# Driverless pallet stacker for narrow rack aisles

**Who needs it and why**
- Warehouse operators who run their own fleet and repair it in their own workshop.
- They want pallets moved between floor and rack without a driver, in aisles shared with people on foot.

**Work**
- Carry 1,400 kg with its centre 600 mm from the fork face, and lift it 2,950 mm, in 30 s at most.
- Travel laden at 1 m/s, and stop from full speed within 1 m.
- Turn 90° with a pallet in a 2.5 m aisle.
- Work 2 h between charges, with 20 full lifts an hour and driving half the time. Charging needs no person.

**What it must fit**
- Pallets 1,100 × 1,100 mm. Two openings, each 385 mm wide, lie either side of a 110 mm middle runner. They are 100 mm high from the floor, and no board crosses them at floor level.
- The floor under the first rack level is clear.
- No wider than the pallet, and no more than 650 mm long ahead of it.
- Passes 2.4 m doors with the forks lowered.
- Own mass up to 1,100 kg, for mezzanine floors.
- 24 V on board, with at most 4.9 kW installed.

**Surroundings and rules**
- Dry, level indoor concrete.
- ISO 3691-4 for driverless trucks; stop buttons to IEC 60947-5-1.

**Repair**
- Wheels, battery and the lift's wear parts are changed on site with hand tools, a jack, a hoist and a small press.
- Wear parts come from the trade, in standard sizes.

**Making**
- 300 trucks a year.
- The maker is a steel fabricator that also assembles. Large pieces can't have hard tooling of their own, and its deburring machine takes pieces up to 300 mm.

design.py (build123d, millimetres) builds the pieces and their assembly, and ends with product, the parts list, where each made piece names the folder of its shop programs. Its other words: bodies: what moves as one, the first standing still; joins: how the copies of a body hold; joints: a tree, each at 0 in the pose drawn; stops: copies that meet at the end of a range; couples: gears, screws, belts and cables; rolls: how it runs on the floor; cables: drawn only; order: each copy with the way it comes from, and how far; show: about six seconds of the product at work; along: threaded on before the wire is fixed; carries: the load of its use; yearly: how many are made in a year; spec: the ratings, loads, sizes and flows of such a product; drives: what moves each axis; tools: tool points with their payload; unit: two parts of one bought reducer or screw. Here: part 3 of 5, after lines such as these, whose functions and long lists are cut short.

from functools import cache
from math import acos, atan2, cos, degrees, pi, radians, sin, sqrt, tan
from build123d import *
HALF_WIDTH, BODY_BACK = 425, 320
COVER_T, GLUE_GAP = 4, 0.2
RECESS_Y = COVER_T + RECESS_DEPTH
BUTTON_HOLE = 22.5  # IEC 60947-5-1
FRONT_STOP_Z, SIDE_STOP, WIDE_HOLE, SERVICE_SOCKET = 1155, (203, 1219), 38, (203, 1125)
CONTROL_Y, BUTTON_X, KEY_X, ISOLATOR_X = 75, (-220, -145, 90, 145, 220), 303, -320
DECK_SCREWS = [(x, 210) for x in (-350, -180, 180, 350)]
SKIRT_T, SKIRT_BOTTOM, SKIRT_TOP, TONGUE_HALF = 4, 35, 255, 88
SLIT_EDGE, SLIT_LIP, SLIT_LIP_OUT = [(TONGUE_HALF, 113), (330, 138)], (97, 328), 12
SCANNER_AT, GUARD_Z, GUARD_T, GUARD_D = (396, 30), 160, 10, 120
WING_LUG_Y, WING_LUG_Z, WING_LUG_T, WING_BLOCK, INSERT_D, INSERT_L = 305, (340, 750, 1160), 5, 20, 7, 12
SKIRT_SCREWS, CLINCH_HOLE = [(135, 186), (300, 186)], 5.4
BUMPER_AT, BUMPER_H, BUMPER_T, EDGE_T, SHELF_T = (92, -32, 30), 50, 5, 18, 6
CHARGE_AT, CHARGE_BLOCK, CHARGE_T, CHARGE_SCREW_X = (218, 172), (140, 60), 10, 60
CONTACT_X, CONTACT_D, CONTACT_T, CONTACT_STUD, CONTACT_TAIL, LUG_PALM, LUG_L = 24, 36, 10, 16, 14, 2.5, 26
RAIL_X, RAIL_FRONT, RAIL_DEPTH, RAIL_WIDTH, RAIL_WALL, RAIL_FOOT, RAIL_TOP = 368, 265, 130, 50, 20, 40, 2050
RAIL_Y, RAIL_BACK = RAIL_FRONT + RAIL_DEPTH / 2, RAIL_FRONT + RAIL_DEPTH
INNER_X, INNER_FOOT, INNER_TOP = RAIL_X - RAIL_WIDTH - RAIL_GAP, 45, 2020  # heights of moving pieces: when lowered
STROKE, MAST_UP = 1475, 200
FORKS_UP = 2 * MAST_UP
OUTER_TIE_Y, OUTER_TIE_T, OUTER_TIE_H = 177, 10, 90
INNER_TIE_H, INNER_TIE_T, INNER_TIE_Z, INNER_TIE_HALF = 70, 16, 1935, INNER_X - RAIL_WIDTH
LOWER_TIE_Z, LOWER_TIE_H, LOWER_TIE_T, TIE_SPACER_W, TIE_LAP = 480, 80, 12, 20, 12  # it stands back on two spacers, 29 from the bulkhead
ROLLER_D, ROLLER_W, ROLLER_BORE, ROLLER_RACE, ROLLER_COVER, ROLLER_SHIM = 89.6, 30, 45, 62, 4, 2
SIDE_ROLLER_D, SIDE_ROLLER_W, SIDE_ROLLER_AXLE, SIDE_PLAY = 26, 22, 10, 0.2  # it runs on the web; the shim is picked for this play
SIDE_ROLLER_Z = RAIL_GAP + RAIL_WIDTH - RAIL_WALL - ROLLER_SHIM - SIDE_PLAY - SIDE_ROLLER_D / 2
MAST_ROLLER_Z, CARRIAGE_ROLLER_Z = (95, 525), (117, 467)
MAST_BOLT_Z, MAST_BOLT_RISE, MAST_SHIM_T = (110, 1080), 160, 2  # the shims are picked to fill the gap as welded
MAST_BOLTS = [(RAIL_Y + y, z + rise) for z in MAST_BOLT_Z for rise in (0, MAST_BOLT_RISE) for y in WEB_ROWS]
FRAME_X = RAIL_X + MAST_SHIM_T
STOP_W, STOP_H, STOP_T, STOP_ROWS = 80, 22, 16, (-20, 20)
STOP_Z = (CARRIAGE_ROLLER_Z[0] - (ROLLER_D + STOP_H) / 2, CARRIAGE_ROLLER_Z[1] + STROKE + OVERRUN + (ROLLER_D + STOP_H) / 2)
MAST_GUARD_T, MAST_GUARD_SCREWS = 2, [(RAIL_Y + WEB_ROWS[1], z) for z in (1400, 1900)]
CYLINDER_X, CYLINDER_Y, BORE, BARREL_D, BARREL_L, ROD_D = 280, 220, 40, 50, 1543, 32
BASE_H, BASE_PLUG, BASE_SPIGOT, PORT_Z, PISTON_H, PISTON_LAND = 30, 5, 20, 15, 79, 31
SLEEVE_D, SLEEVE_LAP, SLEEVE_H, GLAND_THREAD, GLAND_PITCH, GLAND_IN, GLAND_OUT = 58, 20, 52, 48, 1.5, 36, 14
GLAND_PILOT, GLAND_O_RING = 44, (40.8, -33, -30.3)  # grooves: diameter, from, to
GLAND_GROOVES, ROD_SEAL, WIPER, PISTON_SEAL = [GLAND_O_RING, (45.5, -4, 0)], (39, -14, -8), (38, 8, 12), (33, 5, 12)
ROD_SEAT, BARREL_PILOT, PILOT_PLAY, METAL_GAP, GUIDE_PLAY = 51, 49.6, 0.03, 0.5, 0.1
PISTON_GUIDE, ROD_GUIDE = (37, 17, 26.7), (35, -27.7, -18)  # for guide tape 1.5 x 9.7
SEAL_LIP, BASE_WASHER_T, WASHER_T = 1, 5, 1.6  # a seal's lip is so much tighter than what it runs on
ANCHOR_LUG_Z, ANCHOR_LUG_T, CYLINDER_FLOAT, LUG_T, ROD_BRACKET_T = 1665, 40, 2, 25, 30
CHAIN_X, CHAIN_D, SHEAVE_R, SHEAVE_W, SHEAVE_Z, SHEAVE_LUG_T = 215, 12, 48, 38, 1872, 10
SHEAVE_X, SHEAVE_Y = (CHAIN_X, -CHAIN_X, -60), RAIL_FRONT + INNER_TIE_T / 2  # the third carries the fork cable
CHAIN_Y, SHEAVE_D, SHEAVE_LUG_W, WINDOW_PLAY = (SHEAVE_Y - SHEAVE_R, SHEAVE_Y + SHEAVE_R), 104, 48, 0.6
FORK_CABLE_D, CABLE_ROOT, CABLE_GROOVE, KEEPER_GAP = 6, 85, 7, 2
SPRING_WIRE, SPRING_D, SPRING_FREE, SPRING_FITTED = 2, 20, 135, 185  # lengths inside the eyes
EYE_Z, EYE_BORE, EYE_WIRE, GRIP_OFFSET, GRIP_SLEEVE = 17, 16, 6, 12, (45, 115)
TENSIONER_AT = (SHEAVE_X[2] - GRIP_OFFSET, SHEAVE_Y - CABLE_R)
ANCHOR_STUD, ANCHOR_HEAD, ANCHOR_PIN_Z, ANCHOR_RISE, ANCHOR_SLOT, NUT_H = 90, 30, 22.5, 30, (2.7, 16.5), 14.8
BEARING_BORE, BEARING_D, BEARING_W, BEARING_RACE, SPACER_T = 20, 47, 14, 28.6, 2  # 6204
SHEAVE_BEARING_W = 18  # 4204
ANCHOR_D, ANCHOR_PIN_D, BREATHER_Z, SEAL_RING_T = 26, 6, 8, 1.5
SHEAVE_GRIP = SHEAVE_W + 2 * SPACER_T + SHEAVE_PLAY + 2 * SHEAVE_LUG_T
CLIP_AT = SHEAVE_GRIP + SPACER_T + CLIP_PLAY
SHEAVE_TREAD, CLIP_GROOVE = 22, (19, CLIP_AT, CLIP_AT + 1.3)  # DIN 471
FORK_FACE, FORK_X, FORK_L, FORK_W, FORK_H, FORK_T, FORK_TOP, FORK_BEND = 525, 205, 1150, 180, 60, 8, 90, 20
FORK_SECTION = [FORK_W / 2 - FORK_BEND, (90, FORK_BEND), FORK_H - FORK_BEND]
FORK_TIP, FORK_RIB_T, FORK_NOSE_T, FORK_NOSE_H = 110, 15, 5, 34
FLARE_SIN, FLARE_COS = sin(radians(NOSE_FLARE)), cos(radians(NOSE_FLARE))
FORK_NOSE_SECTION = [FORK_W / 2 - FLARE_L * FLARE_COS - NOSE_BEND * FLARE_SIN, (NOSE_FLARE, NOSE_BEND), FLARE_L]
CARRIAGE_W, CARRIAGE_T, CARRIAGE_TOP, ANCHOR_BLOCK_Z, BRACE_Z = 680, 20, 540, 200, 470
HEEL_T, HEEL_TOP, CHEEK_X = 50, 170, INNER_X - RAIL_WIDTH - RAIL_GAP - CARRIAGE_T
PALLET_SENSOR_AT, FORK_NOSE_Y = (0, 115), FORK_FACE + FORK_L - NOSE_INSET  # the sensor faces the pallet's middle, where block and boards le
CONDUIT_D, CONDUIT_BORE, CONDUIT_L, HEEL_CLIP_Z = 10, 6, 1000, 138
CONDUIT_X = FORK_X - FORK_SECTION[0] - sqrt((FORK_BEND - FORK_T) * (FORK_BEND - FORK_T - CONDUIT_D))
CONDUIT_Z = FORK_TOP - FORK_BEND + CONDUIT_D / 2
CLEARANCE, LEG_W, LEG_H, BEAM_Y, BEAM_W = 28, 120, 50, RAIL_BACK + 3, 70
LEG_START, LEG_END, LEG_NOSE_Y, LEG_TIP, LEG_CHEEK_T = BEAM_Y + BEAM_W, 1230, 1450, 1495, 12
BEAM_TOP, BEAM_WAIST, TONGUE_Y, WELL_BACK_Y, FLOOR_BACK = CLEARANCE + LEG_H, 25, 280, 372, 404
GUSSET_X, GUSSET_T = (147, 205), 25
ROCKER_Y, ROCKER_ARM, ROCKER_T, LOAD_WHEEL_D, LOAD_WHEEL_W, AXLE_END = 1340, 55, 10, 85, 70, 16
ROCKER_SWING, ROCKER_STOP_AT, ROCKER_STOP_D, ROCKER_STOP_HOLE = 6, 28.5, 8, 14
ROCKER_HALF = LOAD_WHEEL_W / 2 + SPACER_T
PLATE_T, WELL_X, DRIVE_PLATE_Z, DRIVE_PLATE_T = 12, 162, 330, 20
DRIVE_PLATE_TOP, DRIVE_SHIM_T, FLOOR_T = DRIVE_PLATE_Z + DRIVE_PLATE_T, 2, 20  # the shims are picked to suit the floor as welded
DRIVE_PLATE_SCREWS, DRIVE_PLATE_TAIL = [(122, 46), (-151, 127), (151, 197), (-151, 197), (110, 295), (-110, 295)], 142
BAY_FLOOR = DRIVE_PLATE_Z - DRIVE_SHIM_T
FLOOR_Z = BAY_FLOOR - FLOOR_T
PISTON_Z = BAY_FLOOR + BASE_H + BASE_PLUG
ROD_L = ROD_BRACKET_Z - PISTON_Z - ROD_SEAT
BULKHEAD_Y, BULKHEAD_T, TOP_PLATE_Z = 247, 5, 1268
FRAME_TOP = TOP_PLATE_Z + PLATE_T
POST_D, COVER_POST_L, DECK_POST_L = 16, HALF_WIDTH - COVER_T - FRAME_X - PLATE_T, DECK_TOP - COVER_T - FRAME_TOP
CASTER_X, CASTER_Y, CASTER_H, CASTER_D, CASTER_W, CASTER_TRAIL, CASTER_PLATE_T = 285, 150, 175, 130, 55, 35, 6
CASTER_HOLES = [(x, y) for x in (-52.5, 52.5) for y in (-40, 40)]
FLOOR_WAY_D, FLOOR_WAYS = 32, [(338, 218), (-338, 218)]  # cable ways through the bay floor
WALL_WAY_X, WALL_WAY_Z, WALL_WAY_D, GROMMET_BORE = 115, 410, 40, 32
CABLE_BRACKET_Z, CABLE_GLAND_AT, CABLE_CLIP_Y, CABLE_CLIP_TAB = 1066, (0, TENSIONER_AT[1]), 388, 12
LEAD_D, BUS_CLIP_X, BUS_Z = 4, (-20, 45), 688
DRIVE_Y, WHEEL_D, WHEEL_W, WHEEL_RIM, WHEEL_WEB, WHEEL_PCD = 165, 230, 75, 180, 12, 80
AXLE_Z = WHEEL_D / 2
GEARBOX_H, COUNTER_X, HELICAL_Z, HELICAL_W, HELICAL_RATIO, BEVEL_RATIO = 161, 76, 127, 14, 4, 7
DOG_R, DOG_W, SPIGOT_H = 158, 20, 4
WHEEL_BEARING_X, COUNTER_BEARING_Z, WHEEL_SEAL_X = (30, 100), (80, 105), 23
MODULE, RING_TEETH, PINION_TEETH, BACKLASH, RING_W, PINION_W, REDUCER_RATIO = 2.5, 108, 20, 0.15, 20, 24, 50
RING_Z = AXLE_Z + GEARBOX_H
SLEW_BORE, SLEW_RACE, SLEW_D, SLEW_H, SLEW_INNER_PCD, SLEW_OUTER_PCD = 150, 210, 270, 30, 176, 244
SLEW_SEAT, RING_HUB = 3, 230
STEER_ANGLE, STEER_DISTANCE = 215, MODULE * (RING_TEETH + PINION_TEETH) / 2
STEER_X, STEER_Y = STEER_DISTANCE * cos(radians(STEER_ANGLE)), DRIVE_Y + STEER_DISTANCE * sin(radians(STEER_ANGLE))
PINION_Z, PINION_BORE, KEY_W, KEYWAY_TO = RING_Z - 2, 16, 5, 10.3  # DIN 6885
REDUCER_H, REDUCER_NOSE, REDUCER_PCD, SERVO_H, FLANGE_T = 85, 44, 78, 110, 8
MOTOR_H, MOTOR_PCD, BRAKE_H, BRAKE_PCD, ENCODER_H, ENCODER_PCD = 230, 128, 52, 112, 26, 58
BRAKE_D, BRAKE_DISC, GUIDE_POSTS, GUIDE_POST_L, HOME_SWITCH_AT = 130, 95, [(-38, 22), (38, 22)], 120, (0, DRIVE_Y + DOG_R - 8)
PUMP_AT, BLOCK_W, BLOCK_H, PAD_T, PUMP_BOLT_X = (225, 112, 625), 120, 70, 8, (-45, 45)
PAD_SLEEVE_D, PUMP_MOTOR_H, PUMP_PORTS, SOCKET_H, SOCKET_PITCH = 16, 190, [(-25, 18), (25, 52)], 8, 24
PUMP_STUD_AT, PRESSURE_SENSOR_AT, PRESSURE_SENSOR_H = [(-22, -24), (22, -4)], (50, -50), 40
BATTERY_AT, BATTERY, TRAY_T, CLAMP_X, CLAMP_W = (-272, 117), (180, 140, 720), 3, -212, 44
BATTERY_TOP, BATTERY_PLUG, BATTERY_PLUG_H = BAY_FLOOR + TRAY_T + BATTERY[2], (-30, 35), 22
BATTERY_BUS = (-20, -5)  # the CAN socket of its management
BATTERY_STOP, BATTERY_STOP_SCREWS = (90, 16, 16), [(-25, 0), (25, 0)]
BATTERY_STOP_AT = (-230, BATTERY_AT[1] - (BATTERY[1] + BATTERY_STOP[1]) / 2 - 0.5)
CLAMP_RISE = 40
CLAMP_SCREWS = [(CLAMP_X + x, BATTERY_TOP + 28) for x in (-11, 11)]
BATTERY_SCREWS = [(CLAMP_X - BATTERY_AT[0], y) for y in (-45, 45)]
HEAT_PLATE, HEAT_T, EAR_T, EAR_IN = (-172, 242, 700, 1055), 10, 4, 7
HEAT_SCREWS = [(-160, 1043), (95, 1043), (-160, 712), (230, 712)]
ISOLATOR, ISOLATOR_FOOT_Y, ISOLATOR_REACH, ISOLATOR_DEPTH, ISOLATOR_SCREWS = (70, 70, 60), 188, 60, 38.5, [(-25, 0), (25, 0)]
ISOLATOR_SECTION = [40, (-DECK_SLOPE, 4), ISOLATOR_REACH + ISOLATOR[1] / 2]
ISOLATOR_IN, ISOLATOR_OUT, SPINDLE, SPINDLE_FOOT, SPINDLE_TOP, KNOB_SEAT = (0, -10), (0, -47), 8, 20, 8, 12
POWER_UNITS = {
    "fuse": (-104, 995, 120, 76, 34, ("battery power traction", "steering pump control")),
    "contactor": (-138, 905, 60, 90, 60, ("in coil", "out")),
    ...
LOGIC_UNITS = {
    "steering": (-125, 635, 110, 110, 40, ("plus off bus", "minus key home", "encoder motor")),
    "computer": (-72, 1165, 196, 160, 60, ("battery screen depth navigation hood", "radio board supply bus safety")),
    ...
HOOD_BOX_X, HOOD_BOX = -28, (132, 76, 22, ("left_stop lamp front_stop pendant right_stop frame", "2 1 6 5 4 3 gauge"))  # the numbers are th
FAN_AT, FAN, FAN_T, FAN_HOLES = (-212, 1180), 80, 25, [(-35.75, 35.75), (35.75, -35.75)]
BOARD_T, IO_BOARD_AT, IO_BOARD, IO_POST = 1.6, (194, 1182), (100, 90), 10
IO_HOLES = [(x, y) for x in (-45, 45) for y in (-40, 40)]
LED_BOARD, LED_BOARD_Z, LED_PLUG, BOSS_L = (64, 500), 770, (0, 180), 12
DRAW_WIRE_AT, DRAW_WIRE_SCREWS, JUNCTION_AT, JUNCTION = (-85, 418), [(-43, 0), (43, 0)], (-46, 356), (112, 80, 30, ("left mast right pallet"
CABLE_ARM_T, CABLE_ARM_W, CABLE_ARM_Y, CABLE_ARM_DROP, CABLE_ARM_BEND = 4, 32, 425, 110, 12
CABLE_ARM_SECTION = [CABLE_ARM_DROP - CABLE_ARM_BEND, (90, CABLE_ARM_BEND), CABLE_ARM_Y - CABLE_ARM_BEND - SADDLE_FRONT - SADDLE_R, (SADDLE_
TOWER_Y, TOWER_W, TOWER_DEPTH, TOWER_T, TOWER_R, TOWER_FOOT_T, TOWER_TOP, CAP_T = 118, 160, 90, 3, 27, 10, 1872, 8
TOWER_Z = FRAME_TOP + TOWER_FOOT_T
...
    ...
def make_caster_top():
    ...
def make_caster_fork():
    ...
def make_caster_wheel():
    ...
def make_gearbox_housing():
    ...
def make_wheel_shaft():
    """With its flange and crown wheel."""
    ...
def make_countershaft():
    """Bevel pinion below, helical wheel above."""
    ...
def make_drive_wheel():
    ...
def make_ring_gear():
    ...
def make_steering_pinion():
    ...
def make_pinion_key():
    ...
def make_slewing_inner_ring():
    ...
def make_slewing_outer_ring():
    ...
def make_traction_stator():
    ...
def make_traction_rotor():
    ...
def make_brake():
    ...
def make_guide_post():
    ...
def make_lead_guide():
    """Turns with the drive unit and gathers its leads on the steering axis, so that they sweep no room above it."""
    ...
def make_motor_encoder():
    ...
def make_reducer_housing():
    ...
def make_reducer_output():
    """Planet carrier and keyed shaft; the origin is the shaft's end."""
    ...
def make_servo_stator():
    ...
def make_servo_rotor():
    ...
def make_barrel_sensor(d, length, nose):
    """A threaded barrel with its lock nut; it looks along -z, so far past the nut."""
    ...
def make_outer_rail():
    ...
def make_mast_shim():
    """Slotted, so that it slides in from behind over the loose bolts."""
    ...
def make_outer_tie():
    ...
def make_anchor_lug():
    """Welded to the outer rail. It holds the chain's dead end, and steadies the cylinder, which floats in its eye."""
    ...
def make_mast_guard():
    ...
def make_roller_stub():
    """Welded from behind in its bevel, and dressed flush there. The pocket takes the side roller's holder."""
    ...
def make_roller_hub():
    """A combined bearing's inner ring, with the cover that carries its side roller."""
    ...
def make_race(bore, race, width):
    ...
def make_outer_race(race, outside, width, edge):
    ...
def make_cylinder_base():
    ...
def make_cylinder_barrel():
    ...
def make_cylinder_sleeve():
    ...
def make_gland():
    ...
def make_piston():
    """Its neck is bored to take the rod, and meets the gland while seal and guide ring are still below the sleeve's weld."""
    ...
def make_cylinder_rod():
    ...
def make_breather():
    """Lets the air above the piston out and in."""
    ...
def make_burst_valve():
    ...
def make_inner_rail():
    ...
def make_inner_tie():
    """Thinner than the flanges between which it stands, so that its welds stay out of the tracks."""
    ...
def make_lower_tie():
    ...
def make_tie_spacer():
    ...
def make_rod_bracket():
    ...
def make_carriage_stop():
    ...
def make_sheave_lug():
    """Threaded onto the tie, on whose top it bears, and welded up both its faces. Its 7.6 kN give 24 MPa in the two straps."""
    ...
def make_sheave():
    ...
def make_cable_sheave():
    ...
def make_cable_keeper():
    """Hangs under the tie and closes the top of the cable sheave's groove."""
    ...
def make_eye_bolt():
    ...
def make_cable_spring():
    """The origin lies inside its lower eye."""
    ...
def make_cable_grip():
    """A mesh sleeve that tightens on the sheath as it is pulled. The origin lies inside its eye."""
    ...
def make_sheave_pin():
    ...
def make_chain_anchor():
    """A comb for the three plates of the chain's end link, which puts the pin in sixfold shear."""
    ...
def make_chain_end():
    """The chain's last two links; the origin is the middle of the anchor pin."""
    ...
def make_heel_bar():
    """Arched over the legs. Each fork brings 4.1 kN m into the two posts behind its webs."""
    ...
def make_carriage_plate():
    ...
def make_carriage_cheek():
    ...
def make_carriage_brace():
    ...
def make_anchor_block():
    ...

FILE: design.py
def make_cable_arm():
    """Hangs from the brace and ends in the saddle. x runs down, y to the nose; the fork cable lies on its outside at z = 0."""
    with BuildPart() as arm:
        pad(band(CABLE_ARM_SECTION, 0, CABLE_ARM_T), CABLE_CLIP_TAB - CABLE_ARM_W, CABLE_CLIP_TAB)
        holes(4, CABLE_ARM_DROP - CABLE_ARM_T, CABLE_ARM_DROP, [(CABLE_ARM_Y - CABLE_CLIP_Y, -CABLE_CLIP_TAB)], Plane.YZ)
    return arm.part


def make_fork():
    """z runs from the tip (0) to the heel, y down from the top."""
    flat, tip = FORK_SECTION[0] - 2, FORK_W / 2 - FORK_TIP * FLARE_COS / FLARE_SIN
    with BuildPart() as fork:
        pad(band(FORK_SECTION, 0, FORK_T, both=True), FORK_TIP, FORK_L)
        pad(outline(both_halves([(tip, 0, 15), (flat, (flat - tip) * FLARE_SIN / FLARE_COS, 40), (flat, FORK_TIP)])), -FORK_T, 0, Plane.XZ)
        pad(oblong(LOAD_WHEEL_W + 6, 2 * ROCKER_ARM + 70, 12, (0, FORK_FACE + FORK_L - ROCKER_Y)), -FORK_T, 0, Plane.XZ, CUT)
    return fork.part


def make_fork_rib():
    length, height = FORK_L - FORK_TIP - 120, FORK_H - FORK_BEND
    with BuildPart() as rib:
        pad(outline([(0, 0), (length - 200, 0), (length, height - 12), (length, height), (0, height)]), 0, FORK_RIB_T)
    return rib.part


def make_fork_conduit():
    return make_ring(CONDUIT_D, CONDUIT_BORE, CONDUIT_L)


def make_fork_nose():
    with BuildPart() as nose:
        pad(band(FORK_NOSE_SECTION, 0, FORK_NOSE_T, both=True), 0, FORK_NOSE_H)
        holes(12, -FORK_NOSE_T, 0, [(0, FORK_NOSE_H / 2)], Plane.XZ)
    return nose.part


# ---------------------------------------------------------------- power and control
def make_valve_block():
    with BuildPart() as valves:
        pad(oblong(BLOCK_W, BLOCK_W, 4), 0, BLOCK_H)
        rounds(36, BLOCK_W / 2, BLOCK_W / 2 + 56, [(-22, BLOCK_H / 2)], Plane.YZ)  # lowering solenoid
        rounds(22, BLOCK_W / 2, BLOCK_W / 2 + 30, [(26, BLOCK_H / 2)], Plane.YZ)  # relief valve
        rounds(16, BLOCK_H, BLOCK_H + PRESSURE_SENSOR_H, [PRESSURE_SENSOR_AT])
        rounds(19, -BLOCK_W / 2 - 12, -BLOCK_W / 2, PUMP_PORTS, Plane.YZ)
        holes(CLEAR[8], -BLOCK_W / 2, BLOCK_W / 2, [(x, BLOCK_H / 2) for x in PUMP_BOLT_X], Plane.XZ)
    return valves.part


def make_pump_motor():
    with BuildPart() as motor:
        turned([(0, 0), (100, 0), (100, 12), (118, 12), (118, PUMP_MOTOR_H, 12), (0, PUMP_MOTOR_H)])
        rounds(16, PUMP_MOTOR_H, PUMP_MOTOR_H + SOCKET_H, PUMP_STUD_AT)
    return motor.part


def make_gear_pump():
    with BuildPart() as pump:
        pad(oblong(66, 76, 14), -70, 0)
        turned([(0, -70), (18, -70), (18, -220), (62, -220), (62, -245, 5), (0, -245)])  # suction pipe and filter
    return pump.part


def make_oil_tank():
    """4.5 litres stand above the filter; the two cylinders take 3.7."""
    with BuildPart() as tank:
        pad(oblong(216, 126, 22, (27, 0)), -261, -6)
        fillet(tank.edges().group_by(Axis.Z)[0], 12)
        rounds(112, -6, 0)
        rounds(30, -6, 10, [(112, 30)])  # filler cap with breather
        pad(oblong(210, 120, 19, (27, 0)), -251, -9, mode=CUT)
        holes(104, -9, 0)
    return tank.part


def make_pump_pad():
    with BuildPart() as rubber:
        pad(oblong(BLOCK_W, BLOCK_H - 6, 4), 0, PAD_T)
        holes(PAD_SLEEVE_D, 0, PAD_T, [(x, 0) for x in PUMP_BOLT_X])
    return rubber.part


def make_battery():
    with BuildPart() as battery:
        pad(oblong(*BATTERY[:2], 10), 0, BATTERY[2])
        chamfer(battery.edges().filter_by(Plane.XY), 4)
        pad(oblong(64, 30, 4, BATTERY_PLUG), BATTERY[2], BATTERY[2] + BATTERY_PLUG_H)
        rounds(14, BATTERY[2], BATTERY[2] + BATTERY_PLUG_H, [BATTERY_BUS])
        pad(outline(both_halves([(60, BATTERY[2]), (60, BATTERY[2] + 40, 14)])), 10, 24, Plane.YZ)  # carrying handle
        pad(outline(both_halves([(50, BATTERY[2]), (50, BATTERY[2] + 30, 6)])), 10, 24, Plane.YZ, CUT)
        pad(oblong(100, 34, 12, (0, 160)), BATTERY[1] / 2 - 22, BATTERY[1] / 2, Plane.XZ, CUT)  # the grip by which it is drawn out
        rounds(10, -50, 50, [(6 - BATTERY[1] / 2, 160)], Plane.YZ)
        holes(8, BATTERY[2] - 16, BATTERY[2], BATTERY_SCREWS)
    return battery.part


def make_isolator_bracket():
    seat = Plane(ISOLATOR_SEAT)
    with BuildPart() as bracket:
        pad(band(ISOLATOR_SECTION, 0, TRAY_T), -ISOLATOR[0] / 2, ISOLATOR[0] / 2)
        holes(BUTTON_HOLE, 0, TRAY_T, plane=seat)
        holes(CLEAR[5], 0, TRAY_T, ISOLATOR_SCREWS, seat)
    return bracket.part


def make_isolator():
    width, _, height = ISOLATOR
    neck, top = ISOLATOR_DEPTH - SPINDLE_FOOT - 1, ISOLATOR_DEPTH - SPINDLE_TOP
    with BuildPart() as switch:
        pad(oblong(*ISOLATOR[:2], 8), -height, 0)
        rounds(20, 0, neck)
        pad(oblong(SPINDLE, SPINDLE, 0.5), neck, top)
        rounds(16, -height - SOCKET_H, -height, [ISOLATOR_IN])
        rounds(16, width / 2, width / 2 + SOCKET_H, [ISOLATOR_OUT], Plane.YZ)
        holes(4, top - 12, top)
        holes(5, -12, 0, ISOLATOR_SCREWS)
    return switch.part

def socket_grid(width, rows):
    """Each socket's place on a unit's face, by its name."""
    return {name: (width * ((k + 0.5) / len(row.split()) - 0.5), SOCKET_PITCH * ((len(rows) - 1) / 2 - n))
            for n, row in enumerate(rows) for k, name in enumerate(row.split())}


def make_unit(width, height, depth, sockets, screw=5):
    """A flanged case with keyed sockets on its face."""
    with BuildPart() as unit:
        pad(oblong(width, height - 4 * EAR_IN, 5), EAR_T, depth)
        chamfer(unit.edges().group_by(Axis.Z)[-1], 2)
        pad(oblong(width, height, 5), 0, EAR_T)
        for u, v in socket_grid(width, sockets).values():
            pad(outline([(u - 9, v - 9), (u + 9, v - 9), (u + 9, v + 5), (u + 5, v + 9), (u - 9, v + 9)]), depth, depth + SOCKET_H)
        holes(CLEAR[screw], 0, EAR_T, ear_holes(width, height))
    return unit.part


def make_heat_plate():
    with BuildPart() as plate:
        block(HEAT_PLATE[:2], HEAT_PLATE[2:], (0, HEAT_T))
        fillet(plate.edges().filter_by(Axis.Z), 6)
        holes(CLEAR[5], 0, HEAT_T, HEAT_SCREWS)
        holes(5, 0, HEAT_T, unit_holes(POWER_UNITS))
    return plate.part


def make_fan():
    with BuildPart() as fan:
        pad(oblong(FAN, FAN, 5), 0, FAN_T)
        holes(FAN - 4, 0, FAN_T)
        rounds(32, 0, FAN_T)
        with Locations((0, 0, FAN_T / 2)), PolarLocations(27, 7):
            Box(24, 20, 1.5, rotation=(40, 0, 0))
        with Locations((0, 0, FAN_T - 1)), GridLocations(8, 0, 9, 1):
            Box(2, FAN - 2, 2)  # finger guard
        holes(CLEAR[4], 0, FAN_T, FAN_HOLES)
    return fan.part


def make_grommet():
    with BuildPart() as grommet:
        turned([(GROMMET_BORE, -3, 2), (WALL_WAY_D + 2, -3, 2), (WALL_WAY_D + 2, 1), (WALL_WAY_D + 6, 1),
                (WALL_WAY_D + 6, BULKHEAD_T + 3, 2), (GROMMET_BORE, BULKHEAD_T + 3, 2)])
        groove(WALL_WAY_D, 0, BULKHEAD_T)
    return grommet.part


def make_floor_bush():
    with BuildPart() as bush:
        turned([(26, -FLOOR_T), (FLOOR_WAY_D + 0.4, -FLOOR_T), (FLOOR_WAY_D + 0.4, 0), (38, 0), (38, 3, 2), (26, 3, 2)])
    return bush.part


def make_cable_gland():
    with BuildPart() as gland:
        pad(hexagon(19), 0, 4)
        turned([(0, -PLATE_T), (16, -PLATE_T), (16, 6), (19, 6), (19, 24, 5), (0, 24)])
        holes(6, -PLATE_T, 24)
    return gland.part


def clip_height(d):
    """How far a cable's middle lies off the face to which it is clipped."""
    return d / 2 + 1


def make_cable_clip(d):
    with BuildPart() as clip:
        block((-6, 6), (0, CABLE_CLIP_TAB + 6), (0, 1))
        rounds(d + 1.8, -6, 6, [(0, clip_height(d))], Plane.YZ)
        holes(d, -6, 6, [(0, clip_height(d) + 0.1)], Plane.YZ)
        holes(CLEAR[4], 0, 1, [(0, CABLE_CLIP_TAB)])
    return clip.part


def make_board(size, fixing):
    with BuildPart() as board:
        Box(*size, BOARD_T, align=(Align.CENTER, Align.CENTER, Align.MIN))
        holes(3.2, 0, BOARD_T, fixing)
    return board.part


def make_draw_wire_encoder():
    with BuildPart() as encoder:
        pad(oblong(100, 50, 5), 0, EAR_T)
        pad(oblong(64, 50, 8), EAR_T, 80)
        rounds(12, 80, 92)
        rounds(40, 32, 36, [(0, 46)], Plane.YZ)
        holes(CLEAR[5], 0, EAR_T, DRAW_WIRE_SCREWS)
    return encoder.part


# ---------------------------------------------------------------- standard parts
def hexagon(across):
    with BuildSketch() as sketch:
        RegularPolygon(across / 2, 6, major_radius=False)
    return sketch.sketch


@cache
def make_screw(standard, d, length):
    """ISO 4762 socket cap, ISO 7380 button head, ISO 4017 hexagon head, ISO 4026 set screw, or a pan-head tapping screw."""
    with BuildPart() as screw:
        rounds(d, -length, 0)
        chamfer(screw.edges().sort_by(Axis.Z)[0], min(0.12 * d, 0.6))
        if standard == "ISO4762":
            rounds({3: 5.5, 4: 7, 5: 8.5, 6: 10, 8: 13, 10: 16, 12: 18}[d], 0, d)
            pad(hexagon({3: 2.5, 4: 3, 5: 4, 6: 5, 8: 6, 10: 8, 12: 10}[d]), 0.45 * d, d, mode=CUT)
        elif standard == "ISO7380":
            head = {4: 7.6, 5: 9.5, 6: 10.5, 8: 14}[d]
            turned([(0, 0), (head, 0), (head, 0.08 * d), (0.9 * head, 0.22 * d), (0.7 * d, 0.55 * d), (0, 0.55 * d)])
            pad(hexagon(0.55 * d), 0.2 * d, d, mode=CUT)
        elif standard == "ISO4017":
            pad(hexagon({10: 16, 12: 18, 16: 24}[d]), 0, 0.625 * d)
        elif standard == "ISO4026":
            pad(hexagon(d / 2), -d / 2, 0, mode=CUT)
        else:
            turned([(0, 0), (1.9 * d, 0), (1.9 * d, 0.75 * d, 0.4 * d), (0, 0.75 * d)])
    return screw.part


def make_nut(height):
    """M16: ISO 4032, or the thin one of ISO 4035."""
    with BuildPart() as nut:
        pad(hexagon(24), 0, height)
        holes(16, 0, height)
    return nut.part


def make_anchor_pin():
    with BuildPart() as pin:
        rounds(ANCHOR_PIN_D - 0.04, 0, ANCHOR_D + 3)
        chamfer(pin.edges().sort_by(Axis.Z)[-1], 0.5)
        rounds(9, -2, 0)
        groove(5, ANCHOR_D + 0.2, ANCHOR_D + 1)
    return pin.part


def make_insert():
    with BuildPart() as insert:
        rounds(INSERT_D, -INSERT_L, 0)
        holes(6, -INSERT_L, 0)
    return insert.part


def make_clinch_nut():
    with BuildPart() as nut:
        turned([(4, -0.9), (CLINCH_HOLE, -0.9), (CLINCH_HOLE, 0), (7.9, 0), (7.9, 2), (4, 2)])
    return nut.part


def make_split_ring(bore, outside, thickness, gap):
    with BuildPart() as clip:
        rounds(outside, 0, thickness)
        holes(bore, 0, thickness)
        block((0, outside), (-gap / 2, gap / 2), (0, thickness), CUT)
    return clip.part


def make_o_ring():
    with BuildPart() as ring:
        Torus((GLAND_O_RING[0] + GLAND_PILOT) / 4, 1)
    return ring.part


# ---------------------------------------------------------------- places; the right side comes first
MAST, FORKS = Pos(0, 0, MAST_UP), Pos(0, 0, FORKS_UP)
OVER = Rot(180, 0, 0)
GEARBOX, WHEEL = Pos(0, DRIVE_Y, AXLE_Z), facing_side(0, DRIVE_Y, AXLE_Z)
SLEW, MOTOR = Pos(0, DRIVE_Y, RING_Z + RING_W + SLEW_SEAT), Pos(0, DRIVE_Y, RING_Z + SPIGOT_H)
BRAKE, ENCODER = MOTOR * Pos(0, 0, MOTOR_H), MOTOR * Pos(0, 0, MOTOR_H + BRAKE_H)
REDUCER, SERVO = Pos(STEER_X, STEER_Y, DRIVE_PLATE_TOP), Pos(STEER_X, STEER_Y, DRIVE_PLATE_TOP + REDUCER_H) * Rot(0, 0, 45)
LEAD_GUIDE = ENCODER * Pos(0, 0, GUIDE_POST_L)
PINION = Pos(STEER_X, STEER_Y, PINION_Z) * Rot(0, 0, STEER_ANGLE + 180 / PINION_TEETH)
CASTERS = [Pos(s * CASTER_X, CASTER_Y, CASTER_H) for s in SIDES]
CASTER_WHEELS = [facing_side(s * CASTER_X, CASTER_Y + CASTER_TRAIL, CASTER_D / 2) for s in SIDES]
ROCKERS = [facing_side(s * FORK_X, ROCKER_Y, LOAD_WHEEL_D / 2) for s in SIDES]
LOAD_WHEELS = [rocker * Pos(s * ROCKER_ARM, 0) for rocker in ROCKERS for s in SIDES]
WHEEL_BEARINGS = [wheel * Pos(0, 0, z) for wheel in LOAD_WHEELS for z in (LOAD_WHEEL_W / 2 - BEARING_W, -LOAD_WHEEL_W / 2)]
CYLINDERS = [Pos(s * CYLINDER_X, CYLINDER_Y, BAY_FLOOR) * Rot(0, 0, 90 + 90 * s) for s in SIDES]
GLANDS = [cylinder * Pos(0, 0, BASE_H + BARREL_L + SLEEVE_H) for cylinder in CYLINDERS]
PISTONS = [MAST * Pos(s * CYLINDER_X, CYLINDER_Y, PISTON_Z) for s in SIDES]
STUBS = [*[MAST * facing_side(s * INNER_X, RAIL_Y, z, s) for z in MAST_ROLLER_Z for s in SIDES],
         *[FORKS * facing_side(s * (CHEEK_X + CARRIAGE_T), RAIL_Y, z, s) for z in CARRIAGE_ROLLER_Z for s in SIDES]]
ROLLERS = [stub * Pos(0, 0, ROLLER_SHIM) for stub in STUBS]
SIDE_ROLLERS = [roller * facing_side(0, 0, SIDE_ROLLER_Z) for roller in ROLLERS]
STOPS = [MAST * facing_side(s * (INNER_X - RAIL_WALL), RAIL_Y, z, -s) for z in STOP_Z for s in SIDES]
SHEAVES = [MAST * facing_side(x, SHEAVE_Y, SHEAVE_Z, 1 if x > 0 else -1) for x in SHEAVE_X]
SHEAVE_BEARINGS = [sheave * Pos(0, 0, z) for sheave in SHEAVES for z in (SHEAVE_W / 2 - SHEAVE_BEARING_W, -SHEAVE_W / 2)]
ANCHOR_SEATS = [*[(Pos(s * CHAIN_X, CHAIN_Y[0], ANCHOR_LUG_Z), ANCHOR_LUG_T) for s in SIDES],
                *[(FORKS * Pos(s * CHAIN_X, CHAIN_Y[1], ANCHOR_BLOCK_Z), LUG_T) for s in SIDES]]
ANCHORS = [seat * Pos(0, 0, thickness + ANCHOR_RISE) for seat, thickness in ANCHOR_SEATS]
ANCHOR_PINS = [anchor * facing_side(-ANCHOR_D / 2, 0, ANCHOR_PIN_Z) for anchor in ANCHORS]
WING_LUGS = [Plane((s * (HALF_WIDTH - COVER_T - WING_BLOCK / 2), WING_LUG_Y, z), x_dir=(s, 0, 0), z_dir=(0, 1, 0)).location for s in SIDES for z in WING_LUG_Z]
CABLE_ARM = FORKS * facing_side(SHEAVE_X[2], CABLE_ARM_Y, BRACE_Z, -1) * Rot(0, 0, -90)
CABLE_CLIP = FORKS * Plane((SHEAVE_X[2], CABLE_CLIP_Y, BRACE_Z - CABLE_ARM_DROP), x_dir=(0, 1, 0), z_dir=(0, 0, -1)).location
SPRING = Pos(*TENSIONER_AT, FRAME_TOP + EYE_Z + EYE_BORE / 2)
GRIP = SPRING * Pos(0, 0, SPRING_FITTED)
WALL, HEAT_FACE = facing_front(0, BULKHEAD_Y, 0), facing_front(0, BULKHEAD_Y - HEAT_T, 0)
PLATE_FRONT, HEEL_FRONT = FORKS * facing_front(0, FORK_FACE - CARRIAGE_T, 0), FORKS * facing_front(0, FORK_FACE - HEEL_T, 0)
LEAD_CLIPS = [*[HEEL_FRONT * Pos(s * CONDUIT_X, HEEL_CLIP_Z) * Rot(0, 0, 90 * s) for s in SIDES], *[WALL * Pos(x, BUS_Z) * Rot(0, 0, 180) for x in BUS_CLIP_X]]
FORK_SENSORS = [FORKS * facing_front(s * FORK_X, FORK_NOSE_Y - FORK_NOSE_T, FORK_TOP - FORK_T - FORK_NOSE_H / 2) for s in SIDES]
PUMP, DRAW_WIRE = Pos(*PUMP_AT), Pos(*DRAW_WIRE_AT, BEAM_TOP)
SCANNERS = [Pos(s * SCANNER_AT[0], SCANNER_AT[1], GUARD_Z) * Rot(0, 0, 45 * s) for s in SIDES]
CHARGER = facing_side(-HALF_WIDTH, *CHARGE_AT, -1)
CONTACT_BACKS = [CHARGER * Pos(s * CONTACT_X, 0) * Rot(0, 180, 0) for s in SIDES]
SCREEN, CAMERA_MOUNT = facing_front(0, CASE_Y, SCREEN_Z), facing_front(0, HEAD_Y + HEAD_WALL + MOUNT[2], HEAD_Z)
DEPTH_CAMERA, BEACON_SEAT = facing_front(0, TOWER_Y, DEPTH_CAMERA_Z), Pos(0, BROW_Y, HEAD_Z + HEAD[2] + BROW_WALL)
LED_FACE = facing_front(0, RECESS_Y + COVER_T + BOSS_L, LED_BOARD_Z)
FRONT_STOP, SIDE_STOPS = facing_front(0, COVER_T, FRONT_STOP_Z), [facing_side(s * HALF_WIDTH, *SIDE_STOP, s) for s in SIDES]
DECK_CONTROLS, PENDANT = [on_deck(x) for x in (*BUTTON_X, KEY_X)], facing_side(HALF_WIDTH, *SERVICE_SOCKET)
HOOD_BOX_SEAT = on_deck(HOOD_BOX_X) * Pos(0, -SOCKET_PITCH / 2, -COVER_T - BOSS_L) * OVER
ISOLATOR_FOOT = facing_side(ISOLATOR_X, ISOLATOR_FOOT_Y, FRAME_TOP, -1)
ISOLATOR_SEAT = station(ISOLATOR_SECTION, sum(map(run_length, ISOLATOR_SECTION[:2])) + ISOLATOR_REACH) * Plane((0, 0, 0), x_dir=(0, 0, -1), z_dir=(0, 1, 0)).location
SWITCH = ISOLATOR_FOOT * ISOLATOR_SEAT
SLIT_SLOPE = degrees(atan2(SLIT_EDGE[1][1] - SLIT_EDGE[0][1], SLIT_EDGE[1][0] - SLIT_EDGE[0][0]))
SKIRT_LIPS = [Pos(0, 0, SLIT_EDGE[0][1] - TONGUE_HALF * tan(radians(SLIT_SLOPE))) * Rot(0, -s * SLIT_SLOPE, 0) * lip
              for s, lip in zip(SIDES, level_pair(0, 0, -SKIRT_T, SKIRT_T))]
LOAD = FORKS * Pos(0, FORK_FACE + 2, FORK_TOP)


def unit_seat(name):
    """A flanged unit's place on the heat plate or the bulkhead, and its sizes."""
    face, (x, z, *sizes) = (HEAT_FACE, POWER_UNITS[name]) if name in POWER_UNITS else (WALL, LOGIC_UNITS[name])
    return face * Pos(x, z), sizes


def fitted(name):
    place, sizes = unit_seat(name)
    return place * make_unit(*sizes)


def placed(piece, places, height=0):
    return [place * Pos(0, 0, height) * piece for place in places]


def from_below(places):
    return [place * OVER for place in places]


if __name__ == "__main__":
    inner_race, outer_race = make_race(BEARING_BORE, BEARING_RACE, BEARING_W), make_outer_race(BEARING_RACE, BEARING_D, BEARING_W, 1)
    spacer, washer = make_ring(28, BEARING_BORE + 0.2, SPACER_T), make_ring(12, 6.4, WASHER_T)
    case_screws = [facing_side(s * CASE_W / 2, y, z, s) for s in SIDES for y, z in CASE_SCREWS]
    clinch_nuts = [*spots(SCREEN, SCREEN_SCREWS, -CASE_T), *[DEPTH_CAMERA * Pos(x, 0, -TOWER_T) for x in DEPTH_SCREW_X],
                   *[CHARGER * Pos(s * CHARGE_SCREW_X, 0, -SKIRT_T) for s in SIDES], *[screw * Pos(0, 0, -CASE_T) for screw in case_screws]]
    cover_posts = [facing_side(s * (FRAME_X + PLATE_T), y, z, s) for s in SIDES for y, z in SKIRT_SCREWS]
    assembly = Compound(children=[
        Pos(0, 0, CLEARANCE) * make_cross_beam(),  # Cross beam-1
        *placed(make_side_plate(), upright_pair(FRAME_X, PLATE_T)),  # Side plate
        *placed(make_mast_seat(), level_pair(0, 0, CLEARANCE, RAIL_FOOT - CLEARANCE)),  # Mast seat
        *placed(make_well_plate(), upright_pair(WELL_X, PLATE_T)),  # Well plate
        facing_front(0, WELL_BACK_Y + PLATE_T, 0) * make_well_back(),  # Well back-1
        *placed(make_leg_gusset(), [gusset for x in GUSSET_X for gusset in upright_pair(x, GUSSET_T)]),  # Leg gusset
        *placed(make_steering_stop(), upright_pair(WELL_X - PLATE_T, PLATE_T, DRIVE_Y - 33, RING_Z - 18)),  # Steering stop
        *placed(make_caster_plate(), level_pair(CASTER_X, CASTER_Y, CASTER_H, PLATE_T)),  # Caster plate
        Pos(0, 0, FLOOR_Z) * make_bay_floor(),  # Bay floor-1
        WALL * Pos(0, 0, -BULKHEAD_T) * make_bulkhead(),  # Bulkhead-1
        Pos(0, 0, TOP_PLATE_Z) * make_top_plate(),  # Top plate-1
        PUMP * facing_front(0, BLOCK_W / 2 + PAD_T + PLATE_T, BLOCK_H / 2) * make_pump_bracket(),  # Pump bracket-1
        facing_side(*BATTERY_AT, BAY_FLOOR) * Pos(-BATTERY[1] / 2, 0) * make_battery_tray(),  # Battery tray-1
        ISOLATOR_FOOT * make_isolator_bracket(),  # Isolator bracket-1
        *placed(make_post(COVER_POST_L), cover_posts),  # Cover post
        *placed(make_post(DECK_POST_L), spots(Pos(0, 0, FRAME_TOP), DECK_SCREWS)),  # Deck post
        *placed(make_wing_lug(), WING_LUGS),  # Wing lug
        Pos(0, DRIVE_Y, CABLE_BRACKET_Z) * make_cable_bracket(),  # Cable bracket-1
        *placed(make_leg(), [Pos(s * FORK_X, LEG_START, CLEARANCE + LEG_H / 2) for s in SIDES]),  # Leg
        *placed(make_leg_cheek(), [rocker * Pos(0, 0, z) for rocker in ROCKERS for z in (LEG_W / 2 - LEG_CHEEK_T, -LEG_W / 2)]),  # Leg cheek
        *placed(make_leg_nose(), [Pos(s * FORK_X, LEG_NOSE_Y, CLEARANCE) for s in SIDES]),  # Leg nose
        *placed(make_bumper_shelf(), level_pair(0, 0, BUMPER_AT[2] + BUMPER_H - SHELF_T, SHELF_T)),  # Bumper shelf
        *placed(make_bumper_rail(), level_pair(*BUMPER_AT, BUMPER_H)),  # Bumper rail
        *placed(make_safety_edge(), level_pair(*BUMPER_AT, BUMPER_H)),  # Safety edge

        *placed(make_rocker_pin(), ROCKERS),  # Rocker pin
        *placed(make_screw("ISO4026", 6, 20), [Pos(rocker.position) * Pos(s * (LEG_W - LEG_CHEEK_T) / 2, 0) for rocker in ROCKERS for s in SIDES], BEARING_BORE / 2 + 19.97),  # Pin set screw
        *placed(make_rocker_plate(), [rocker * Pos(0, 0, z) for rocker in ROCKERS for z in (ROCKER_HALF, -ROCKER_HALF - ROCKER_T)]),  # Rocker plate
        *placed(make_rocker_stop(), [rocker * Pos(ROCKER_STOP_AT, 0) * way for rocker in ROCKERS for way in (Location(), OVER)], LEG_W / 2),  # Rocker stop
        *placed(make_load_axle(), LOAD_WHEELS),  # Load axle
        *placed(make_load_wheel(), LOAD_WHEELS),  # Load wheel
        *placed(inner_race, WHEEL_BEARINGS),  # Wheel bearing inner
        *placed(outer_race, WHEEL_BEARINGS),  # Wheel bearing outer
        *placed(spacer, [wheel * Pos(0, 0, z) for wheel in LOAD_WHEELS for z in (LOAD_WHEEL_W / 2, -ROCKER_HALF)]),  # Wheel shim
        *placed(make_caster_top(), CASTERS),  # Caster top
        *placed(make_caster_fork(), CASTERS),  # Caster fork
        *placed(make_caster_wheel(), CASTER_WHEELS),  # Caster wheel
        *placed(make_screw("ISO4762", 10, 20), from_below(spot for caster in CASTERS for spot in spots(caster, CASTER_HOLES, -CASTER_PLATE_T))),  # Caster screw

        Pos(0, 0, DRIVE_PLATE_Z) * make_drive_plate(),  # Drive plate-1
        *placed(make_ring(24, 13, DRIVE_SHIM_T), spots(Pos(0, 0, BAY_FLOOR), DRIVE_PLATE_SCREWS)),  # Drive plate shim
        *placed(make_screw("ISO4762", 12, 40), spots(Pos(0, 0, DRIVE_PLATE_TOP), DRIVE_PLATE_SCREWS)),  # Drive plate screw
        GEARBOX * make_gearbox_housing(),  # Gearbox housing-1
        WHEEL * make_wheel_shaft(),  # Wheel shaft-1
        *placed(make_ring(72, 35, 18, 1), [WHEEL * Pos(0, 0, x) for x in WHEEL_BEARING_X]),  # Taper roller bearing
        WHEEL * Pos(0, 0, WHEEL_SEAL_X) * make_ring(72, 35, 6),  # Shaft seal-1
        GEARBOX * Pos(COUNTER_X, 0) * make_countershaft(),  # Countershaft-1
        *placed(make_ring(BEARING_D, BEARING_BORE, BEARING_W, 0.6), [GEARBOX * Pos(COUNTER_X, 0, z) for z in COUNTER_BEARING_Z]),  # Countershaft bearing
        GEARBOX * Pos(0, 0, HELICAL_Z) * make_ring(30, 17, HELICAL_W, 1),  # Input pinion-1
        WHEEL * make_drive_wheel(),  # Drive wheel-1
        *placed(make_screw("ISO4017", 12, 25), from_below(spots(WHEEL, circle_of(5, WHEEL_PCD), -WHEEL_WEB / 2))),  # Wheel bolt
        Pos(0, DRIVE_Y, RING_Z) * Rot(0, 0, STEER_ANGLE) * make_ring_gear(),  # Ring gear-1
        SLEW * make_slewing_inner_ring(),  # Slewing inner ring-1
        SLEW * make_slewing_outer_ring(),  # Slewing outer ring-1
        *placed(make_screw("ISO4762", 8, 65), spots(SLEW, circle_of(8, SLEW_INNER_PCD, 22.5), SLEW_H)),  # Ring gear screw
        *placed(make_screw("ISO4762", 12, 45), spots(Pos(0, DRIVE_Y, DRIVE_PLATE_TOP), circle_of(6, SLEW_OUTER_PCD, STEER_ANGLE + 30))),  # Slewing screw
        MOTOR * make_traction_stator(),  # Traction stator-1
        MOTOR * make_traction_rotor(),  # Traction rotor-1
        *placed(make_screw("ISO4762", 6, 20), spots(MOTOR, circle_of(4, MOTOR_PCD, 45), FLANGE_T)),  # Motor screw
        BRAKE * make_brake(),  # Brake-1
        BRAKE * Pos(0, 0, 4.1) * make_ring(BRAKE_DISC, 17, 8),  # Brake disc-1
        *placed(make_screw("ISO4762", 6, 65), spots(BRAKE, circle_of(3, BRAKE_PCD, 90), BRAKE_H)),  # Brake screw
        ENCODER * make_motor_encoder(),  # Motor encoder-1
        *placed(make_screw("ISO4762", 3, 10), spots(ENCODER, circle_of(2, ENCODER_PCD), EAR_T)),  # Encoder screw
        *placed(make_guide_post(), spots(ENCODER, GUIDE_POSTS)),  # Guide post
        LEAD_GUIDE * make_lead_guide(),  # Lead guide-1
        *placed(make_screw("ISO4762", 6, 16), spots(LEAD_GUIDE, GUIDE_POSTS, BULKHEAD_T)),  # Guide screw
        REDUCER * make_reducer_housing(),  # Reducer housing-1
        PINION * make_reducer_output(),  # Reducer output-1
        SERVO * Pos(0, 0, -45) * make_ring(12, 8, 20),  # Reducer sun-1
        SERVO * make_servo_stator(),  # Steering stator-1
        SERVO * make_servo_rotor(),  # Steering rotor-1
        *placed(make_screw("ISO4762", 6, 20), spots(REDUCER, circle_of(4, REDUCER_PCD, 45), FLANGE_T)),  # Reducer screw
        PINION * make_steering_pinion(),  # Steering pinion-1
        PINION * make_pinion_key(),  # Pinion key-1
        PINION * Pos(0, 0, -2) * make_ring(25, 5.3, 2),  # Pinion washer-1
        PINION * Pos(0, 0, -2) * OVER * make_screw("ISO4762", 5, 16),  # Pinion screw-1
        Pos(*HOME_SWITCH_AT, DRIVE_PLATE_TOP) * make_barrel_sensor(12, 90, DRIVE_PLATE_TOP - RING_Z - 2),  # Home switch-1

        *placed(make_outer_rail(), [Pos(s * RAIL_X, RAIL_Y) * Rot(0, 0, 90 * s) for s in SIDES]),  # Outer rail
        Pos(0, OUTER_TIE_Y, RAIL_TOP - OUTER_TIE_H) * make_outer_tie(),  # Outer tie-1
        *placed(make_anchor_lug(), level_pair(CYLINDER_X, CYLINDER_Y, ANCHOR_LUG_Z, ANCHOR_LUG_T)),  # Anchor lug
        *placed(make_mast_shim(), [shim for z in MAST_BOLT_Z for shim in upright_pair(RAIL_X, MAST_SHIM_T, RAIL_Y, z)]),  # Mast shim
        *placed(make_screw("ISO4017", 16, 30), [facing_side(s * (FRAME_X + PLATE_T), y, z, s) for s in SIDES for y, z in MAST_BOLTS]),  # Mast bolt
        *placed(make_mast_guard(), upright_pair(RAIL_X, MAST_GUARD_T)),  # Mast guard
        *placed(make_screw("ISO7380", 6, 12), [facing_side(s * (RAIL_X + MAST_GUARD_T), y, z, s) for s in SIDES for y, z in MAST_GUARD_SCREWS]),  # Guard screw
        *placed(make_roller_stub(), STUBS),  # Roller stub
        *placed(make_ring(55, ROLLER_BORE + 0.2, ROLLER_SHIM), STUBS),  # Roller shim

        *placed(make_roller_hub(), ROLLERS),  # Mast roller hub
        *placed(make_ring(SIDE_ROLLER_D, SIDE_ROLLER_AXLE, SIDE_ROLLER_W, 1), SIDE_ROLLERS, -SIDE_ROLLER_W / 2),  # Side roller
        *placed(make_outer_race(ROLLER_RACE, ROLLER_D, ROLLER_W, 1.5), ROLLERS),  # Mast roller

        *placed(make_cylinder_base(), CYLINDERS),  # Cylinder base
        *placed(make_ring(30, 8.4, BASE_WASHER_T), CYLINDERS, -FLOOR_T - BASE_WASHER_T),  # Base washer
        *placed(make_screw("ISO4762", 8, 16), from_below(CYLINDERS), FLOOR_T + BASE_WASHER_T),  # Base screw
        *placed(make_cylinder_barrel(), CYLINDERS, BASE_H),  # Cylinder barrel
        *placed(make_cylinder_sleeve(), GLANDS, -SLEEVE_H),  # Cylinder sleeve
        *placed(make_breather(), [gland * facing_side(SLEEVE_D / 2, 0, BREATHER_Z - SLEEVE_H) for gland in GLANDS]),  # Breather
        *placed(make_gland(), GLANDS),  # Gland
        *placed(make_o_ring(), GLANDS, sum(GLAND_O_RING[1:]) / 2),  # Gland O-ring
        *placed(make_ring(ROD_SEAL[0], ROD_D - SEAL_LIP, ROD_SEAL[2] - ROD_SEAL[1]), GLANDS, ROD_SEAL[1]),  # Rod seal
        *placed(make_split_ring(ROD_D + GUIDE_PLAY, ROD_GUIDE[0], ROD_GUIDE[2] - ROD_GUIDE[1], 2), GLANDS, ROD_GUIDE[1]),  # Rod guide band
        *placed(make_ring(WIPER[0], ROD_D - SEAL_LIP, WIPER[2] - WIPER[1]), GLANDS, WIPER[1]),  # Wiper
        *placed(make_burst_valve(), [cylinder * facing_side(BARREL_D / 2, 0, PORT_Z) for cylinder in CYLINDERS]),  # Burst valve
        *placed(make_piston(), PISTONS),  # Piston
        *placed(make_ring(BORE + SEAL_LIP, PISTON_SEAL[0], PISTON_SEAL[2] - PISTON_SEAL[1]), PISTONS, PISTON_SEAL[1]),  # Piston seal
        *placed(make_split_ring(PISTON_GUIDE[0], BORE - GUIDE_PLAY, PISTON_GUIDE[2] - PISTON_GUIDE[1], 2), PISTONS, PISTON_GUIDE[1]),  # Piston guide band
        *placed(make_ring(18, 12.2, SEAL_RING_T), from_below(PISTONS)),  # Sealing ring
        *placed(make_screw("ISO4762", 12, 70), from_below(PISTONS), SEAL_RING_T),  # Piston screw
        *placed(make_cylinder_rod(), PISTONS, ROD_SEAT),  # Cylinder rod
        *placed(make_screw("ISO4017", 12, 50), PISTONS, ROD_SEAT + ROD_L + ROD_BRACKET_T),  # Rod bolt

        *placed(make_inner_rail(), [MAST * Pos(s * INNER_X, RAIL_Y) * Rot(0, 0, 90 * s) for s in SIDES]),  # Inner rail
        MAST * Pos(0, SHEAVE_Y, INNER_TIE_Z + INNER_TIE_H / 2) * make_inner_tie(),  # Inner tie-1
        MAST * Pos(0, RAIL_FRONT + INNER_TIE_T + LOWER_TIE_T / 2, LOWER_TIE_Z) * make_lower_tie(),  # Lower tie-1
        *placed(make_tie_spacer(), [MAST * Pos(s * (INNER_TIE_HALF - TIE_SPACER_W / 2), SHEAVE_Y, LOWER_TIE_Z) for s in SIDES]),  # Tie spacer
        *placed(make_rod_bracket(), PISTONS, ROD_SEAT + ROD_L),  # Rod bracket
        *placed(make_carriage_stop(), STOPS),  # Carriage stop
        *placed(make_screw("ISO4762", 8, 30), [stop * Pos(y, 0, STOP_T) for stop in STOPS for y in STOP_ROWS]),  # Stop screw
        *placed(make_sheave_lug(), [MAST * facing_side(x + u, SHEAVE_Y, SHEAVE_Z) for x in SHEAVE_X for u in (SHEAVE_GRIP / 2 - SHEAVE_LUG_T, -SHEAVE_GRIP / 2)]),  # Sheave lug
        *placed(make_sheave(), SHEAVES[:2]),  # Sheave
        SHEAVES[2] * make_cable_sheave(),  # Cable sheave-1
        SHEAVES[2] * Pos(0, 0, -SHEAVE_LUG_T / 2) * make_cable_keeper(),  # Cable keeper-1
        *placed(make_race(BEARING_BORE, BEARING_RACE, SHEAVE_BEARING_W), SHEAVE_BEARINGS),  # Sheave bearing inner
        *placed(make_outer_race(BEARING_RACE, BEARING_D, SHEAVE_BEARING_W, 1), SHEAVE_BEARINGS),  # Sheave bearing outer
        *placed(spacer, [sheave * Pos(0, 0, z) for sheave in SHEAVES for z in (SHEAVE_W / 2, -SHEAVE_W / 2 - SPACER_T)]),  # Sheave shim
        *placed(make_sheave_pin(), SHEAVES, -SHEAVE_GRIP / 2),  # Sheave pin
        *placed(spacer, SHEAVES, SHEAVE_GRIP / 2),  # Clip shim
        *placed(make_split_ring(CLIP_GROOVE[0], 25, 1.2, 3), SHEAVES, CLIP_AT - SHEAVE_GRIP / 2 + 0.05),  # Circlip
        *placed(make_chain_anchor(), ANCHORS),  # Chain anchor
        *placed(make_chain_end(), ANCHORS, ANCHOR_PIN_Z),  # Chain end
        *placed(make_anchor_pin(), ANCHOR_PINS),  # Anchor pin
        *placed(make_split_ring(5, 11, 0.7, 4), ANCHOR_PINS, ANCHOR_D + 0.25),  # Anchor clip
        *placed(make_nut(NUT_H), [seat * Pos(0, 0, z) for seat, thickness in ANCHOR_SEATS for z in (thickness, -NUT_H)]),  # Anchor nut

        PLATE_FRONT * Pos(0, 0, -CARRIAGE_T) * make_carriage_plate(),  # Carriage plate-1
        HEEL_FRONT * Pos(0, 0, -HEEL_T) * make_heel_bar(),  # Heel bar-1
        *placed(make_carriage_cheek(), upright_pair(CHEEK_X, CARRIAGE_T, 0, FORKS_UP)),  # Carriage cheek
        FORKS * Pos(0, 0, BRACE_Z) * make_carriage_brace(),  # Carriage brace-1
        *placed(make_anchor_block(), level_pair(CHAIN_X, CHAIN_Y[1], ANCHOR_BLOCK_Z + FORKS_UP, LUG_T)),  # Anchor block
        CABLE_ARM * make_cable_arm(),  # Cable arm-1
        CABLE_CLIP * make_cable_clip(FORK_CABLE_D),  # Cable clip-1
        *placed(make_cable_clip(LEAD_D), LEAD_CLIPS),  # Lead clip
        *placed(make_screw("ISO4762", 4, 6), [clip * Pos(0, CABLE_CLIP_TAB, 1) for clip in (CABLE_CLIP, *LEAD_CLIPS)]),  # Clip screw
        *placed(make_fork(), [FORKS * facing_front(s * FORK_X, FORK_FACE + FORK_L, FORK_TOP) * Rot(0, 0, 180) for s in SIDES]),  # Fork
        *placed(make_fork_rib(), [Pos(s * FORK_X, FORK_FACE, FORKS_UP + FORK_TOP - FORK_H) * rib for s in SIDES for rib in upright_pair(FORK_W / 2 - FORK_T - FORK_RIB_T, FORK_RIB_T)]),  # Fork rib
        *placed(make_fork_conduit(), [FORKS * facing_front(s * CONDUIT_X, FORK_FACE + CONDUIT_L, CONDUIT_Z) for s in SIDES]),  # Fork conduit
        *placed(make_fork_nose(), [FORKS * Pos(s * FORK_X, FORK_NOSE_Y, FORK_TOP - FORK_T - FORK_NOSE_H) * Rot(0, 0, 180) for s in SIDES]),  # Fork nose
        *placed(make_barrel_sensor(12, 56, 6), FORK_SENSORS),  # Fork tip sensor
        HEEL_FRONT * Pos(*PALLET_SENSOR_AT) * make_barrel_sensor(18, 70, HEEL_T),  # Pallet sensor-1
        PLATE_FRONT * Pos(*JUNCTION_AT) * make_unit(*JUNCTION),  # Junction box-1
        *placed(make_screw("ISO4762", 5, 12), spots(PLATE_FRONT * Pos(*JUNCTION_AT), ear_holes(*JUNCTION[:2]), EAR_T)),  # Junction screw
        FORKS * Pos(*DRAW_WIRE_AT, BRACE_Z) * OVER * make_screw("ISO4762", 4, 10),  # Wire end screw-1
        DRAW_WIRE * make_draw_wire_encoder(),  # Height encoder-1
        *placed(make_screw("ISO4762", 5, 12), spots(DRAW_WIRE, DRAW_WIRE_SCREWS, EAR_T)),  # Height encoder screw

        PUMP * make_valve_block(),  # Valve block-1
        PUMP * Pos(0, 0, BLOCK_H) * make_pump_motor(),  # Pump motor-1
        PUMP * make_gear_pump(),  # Gear pump-1
        PUMP * make_oil_tank(),  # Oil tank-1
        PUMP * facing_front(0, BLOCK_W / 2 + PAD_T, BLOCK_H / 2) * make_pump_pad(),  # Pump pad-1
        *placed(make_ring(PAD_SLEEVE_D, 8.4, PAD_T), [PUMP * facing_front(x, BLOCK_W / 2 + PAD_T, BLOCK_H / 2) for x in PUMP_BOLT_X]),  # Pad sleeve
        *placed(make_screw("ISO4762", 8, 140), [PUMP * facing_front(x, -BLOCK_W / 2, BLOCK_H / 2) for x in PUMP_BOLT_X]),  # Pump screw
        Pos(*BATTERY_AT, BAY_FLOOR + TRAY_T) * make_battery(),  # Battery-1
        Pos(*BATTERY_STOP_AT, BAY_FLOOR) * make_battery_stop(),  # Battery stop-1
        *placed(make_screw("ISO4762", 6, 30), spots(Pos(*BATTERY_STOP_AT, BAY_FLOOR), BATTERY_STOP_SCREWS, BATTERY_STOP[2])),  # Battery stop screw
        SWITCH * make_isolator(),  # Isolator-1
        *placed(make_screw("ISO4762", 5, 12), spots(SWITCH, ISOLATOR_SCREWS, TRAY_T)),  # Isolator screw
        SWITCH * Pos(0, 0, ISOLATOR_DEPTH) * make_isolator_knob(),  # Isolator knob-1
        SWITCH * Pos(0, 0, ISOLATOR_DEPTH + KNOB_SEAT) * make_screw("ISO4762", 4, 30),  # Knob screw-1
        Plane((CLAMP_X, BULKHEAD_Y, BATTERY_TOP + CLAMP_RISE), x_dir=(0, 0, -1), z_dir=(-1, 0, 0)).location * make_battery_clamp(),  # Battery clamp-1
        *placed(make_screw("ISO4762", 5, 8), spots(WALL, CLAMP_SCREWS, TRAY_T)),  # Clamp screw
        *placed(make_screw("ISO4762", 8, 16), spots(Pos(*BATTERY_AT, BATTERY_TOP), BATTERY_SCREWS, TRAY_T)),  # Battery screw
        *placed(make_grommet(), [WALL * Pos(WALL_WAY_X, WALL_WAY_Z, -BULKHEAD_T), Pos(0, DRIVE_Y, CABLE_BRACKET_Z), LEAD_GUIDE]),  # Grommet
        *placed(make_floor_bush(), spots(Pos(0, 0, BAY_FLOOR), FLOOR_WAYS)),  # Floor grommet
        Pos(*CABLE_GLAND_AT, FRAME_TOP) * make_cable_gland(),  # Cable gland-1
        Pos(*TENSIONER_AT, FRAME_TOP) * make_eye_bolt(),  # Eye bolt-1
        SPRING * make_cable_spring(),  # Cable spring-1
        GRIP * make_cable_grip(),  # Cable grip-1
        WALL * make_heat_plate(),  # Heat plate-1
        *placed(make_screw("ISO4762", 5, 16), spots(HEAT_FACE, HEAT_SCREWS)),  # Heat plate screw
        fitted("traction"),  # Traction controller-1
        fitted("steering"),  # Steering controller-1
        fitted("pump"),  # Pump controller-1
        *placed(make_unit(*POWER_UNITS["contactor"][2:]), [unit_seat(name)[0] for name in ("contactor", "second_contactor")]),  # Main contactor
        fitted("fuse"),  # Fuse box-1
        fitted("branch"),  # Branch fuse box-1
        fitted("converter"),  # Converter-1
        *placed(make_screw("ISO4762", 5, 12), spots(HEAT_FACE, unit_holes(POWER_UNITS), EAR_T)),  # Power unit screw
        fitted("computer"),  # Computer-1
        fitted("safety"),  # Safety controller-1
        fitted("radio"),  # Radio-1
        fitted("sounder"),  # Sounder-1
        fitted("frame"),  # Hood socket-1
        *placed(make_screw("ISO4762", 5, 10), spots(WALL, unit_holes(LOGIC_UNITS), EAR_T)),  # Logic unit screw
        WALL * Pos(*FAN_AT) * make_fan(),  # Fan-1
        *placed(make_screw("ISO4762", 4, 30), spots(WALL * Pos(*FAN_AT), FAN_HOLES, FAN_T)),  # Fan screw
        *placed(make_ring(6, 3.2, IO_POST), spots(WALL * Pos(*IO_BOARD_AT), IO_HOLES)),  # Board spacer
        WALL * Pos(*IO_BOARD_AT, IO_POST) * make_board(IO_BOARD, IO_HOLES),  # Output board-1
        *placed(make_screw("ISO4762", 3, 16), spots(WALL * Pos(*IO_BOARD_AT), IO_HOLES, IO_POST + BOARD_T)),  # Board screw

        Pos(0, 0, FRAME_TOP) * make_tower_foot(),  # Tower foot-1
        Pos(0, TOWER_Y, TOWER_Z) * make_tower_column(),  # Tower column-1
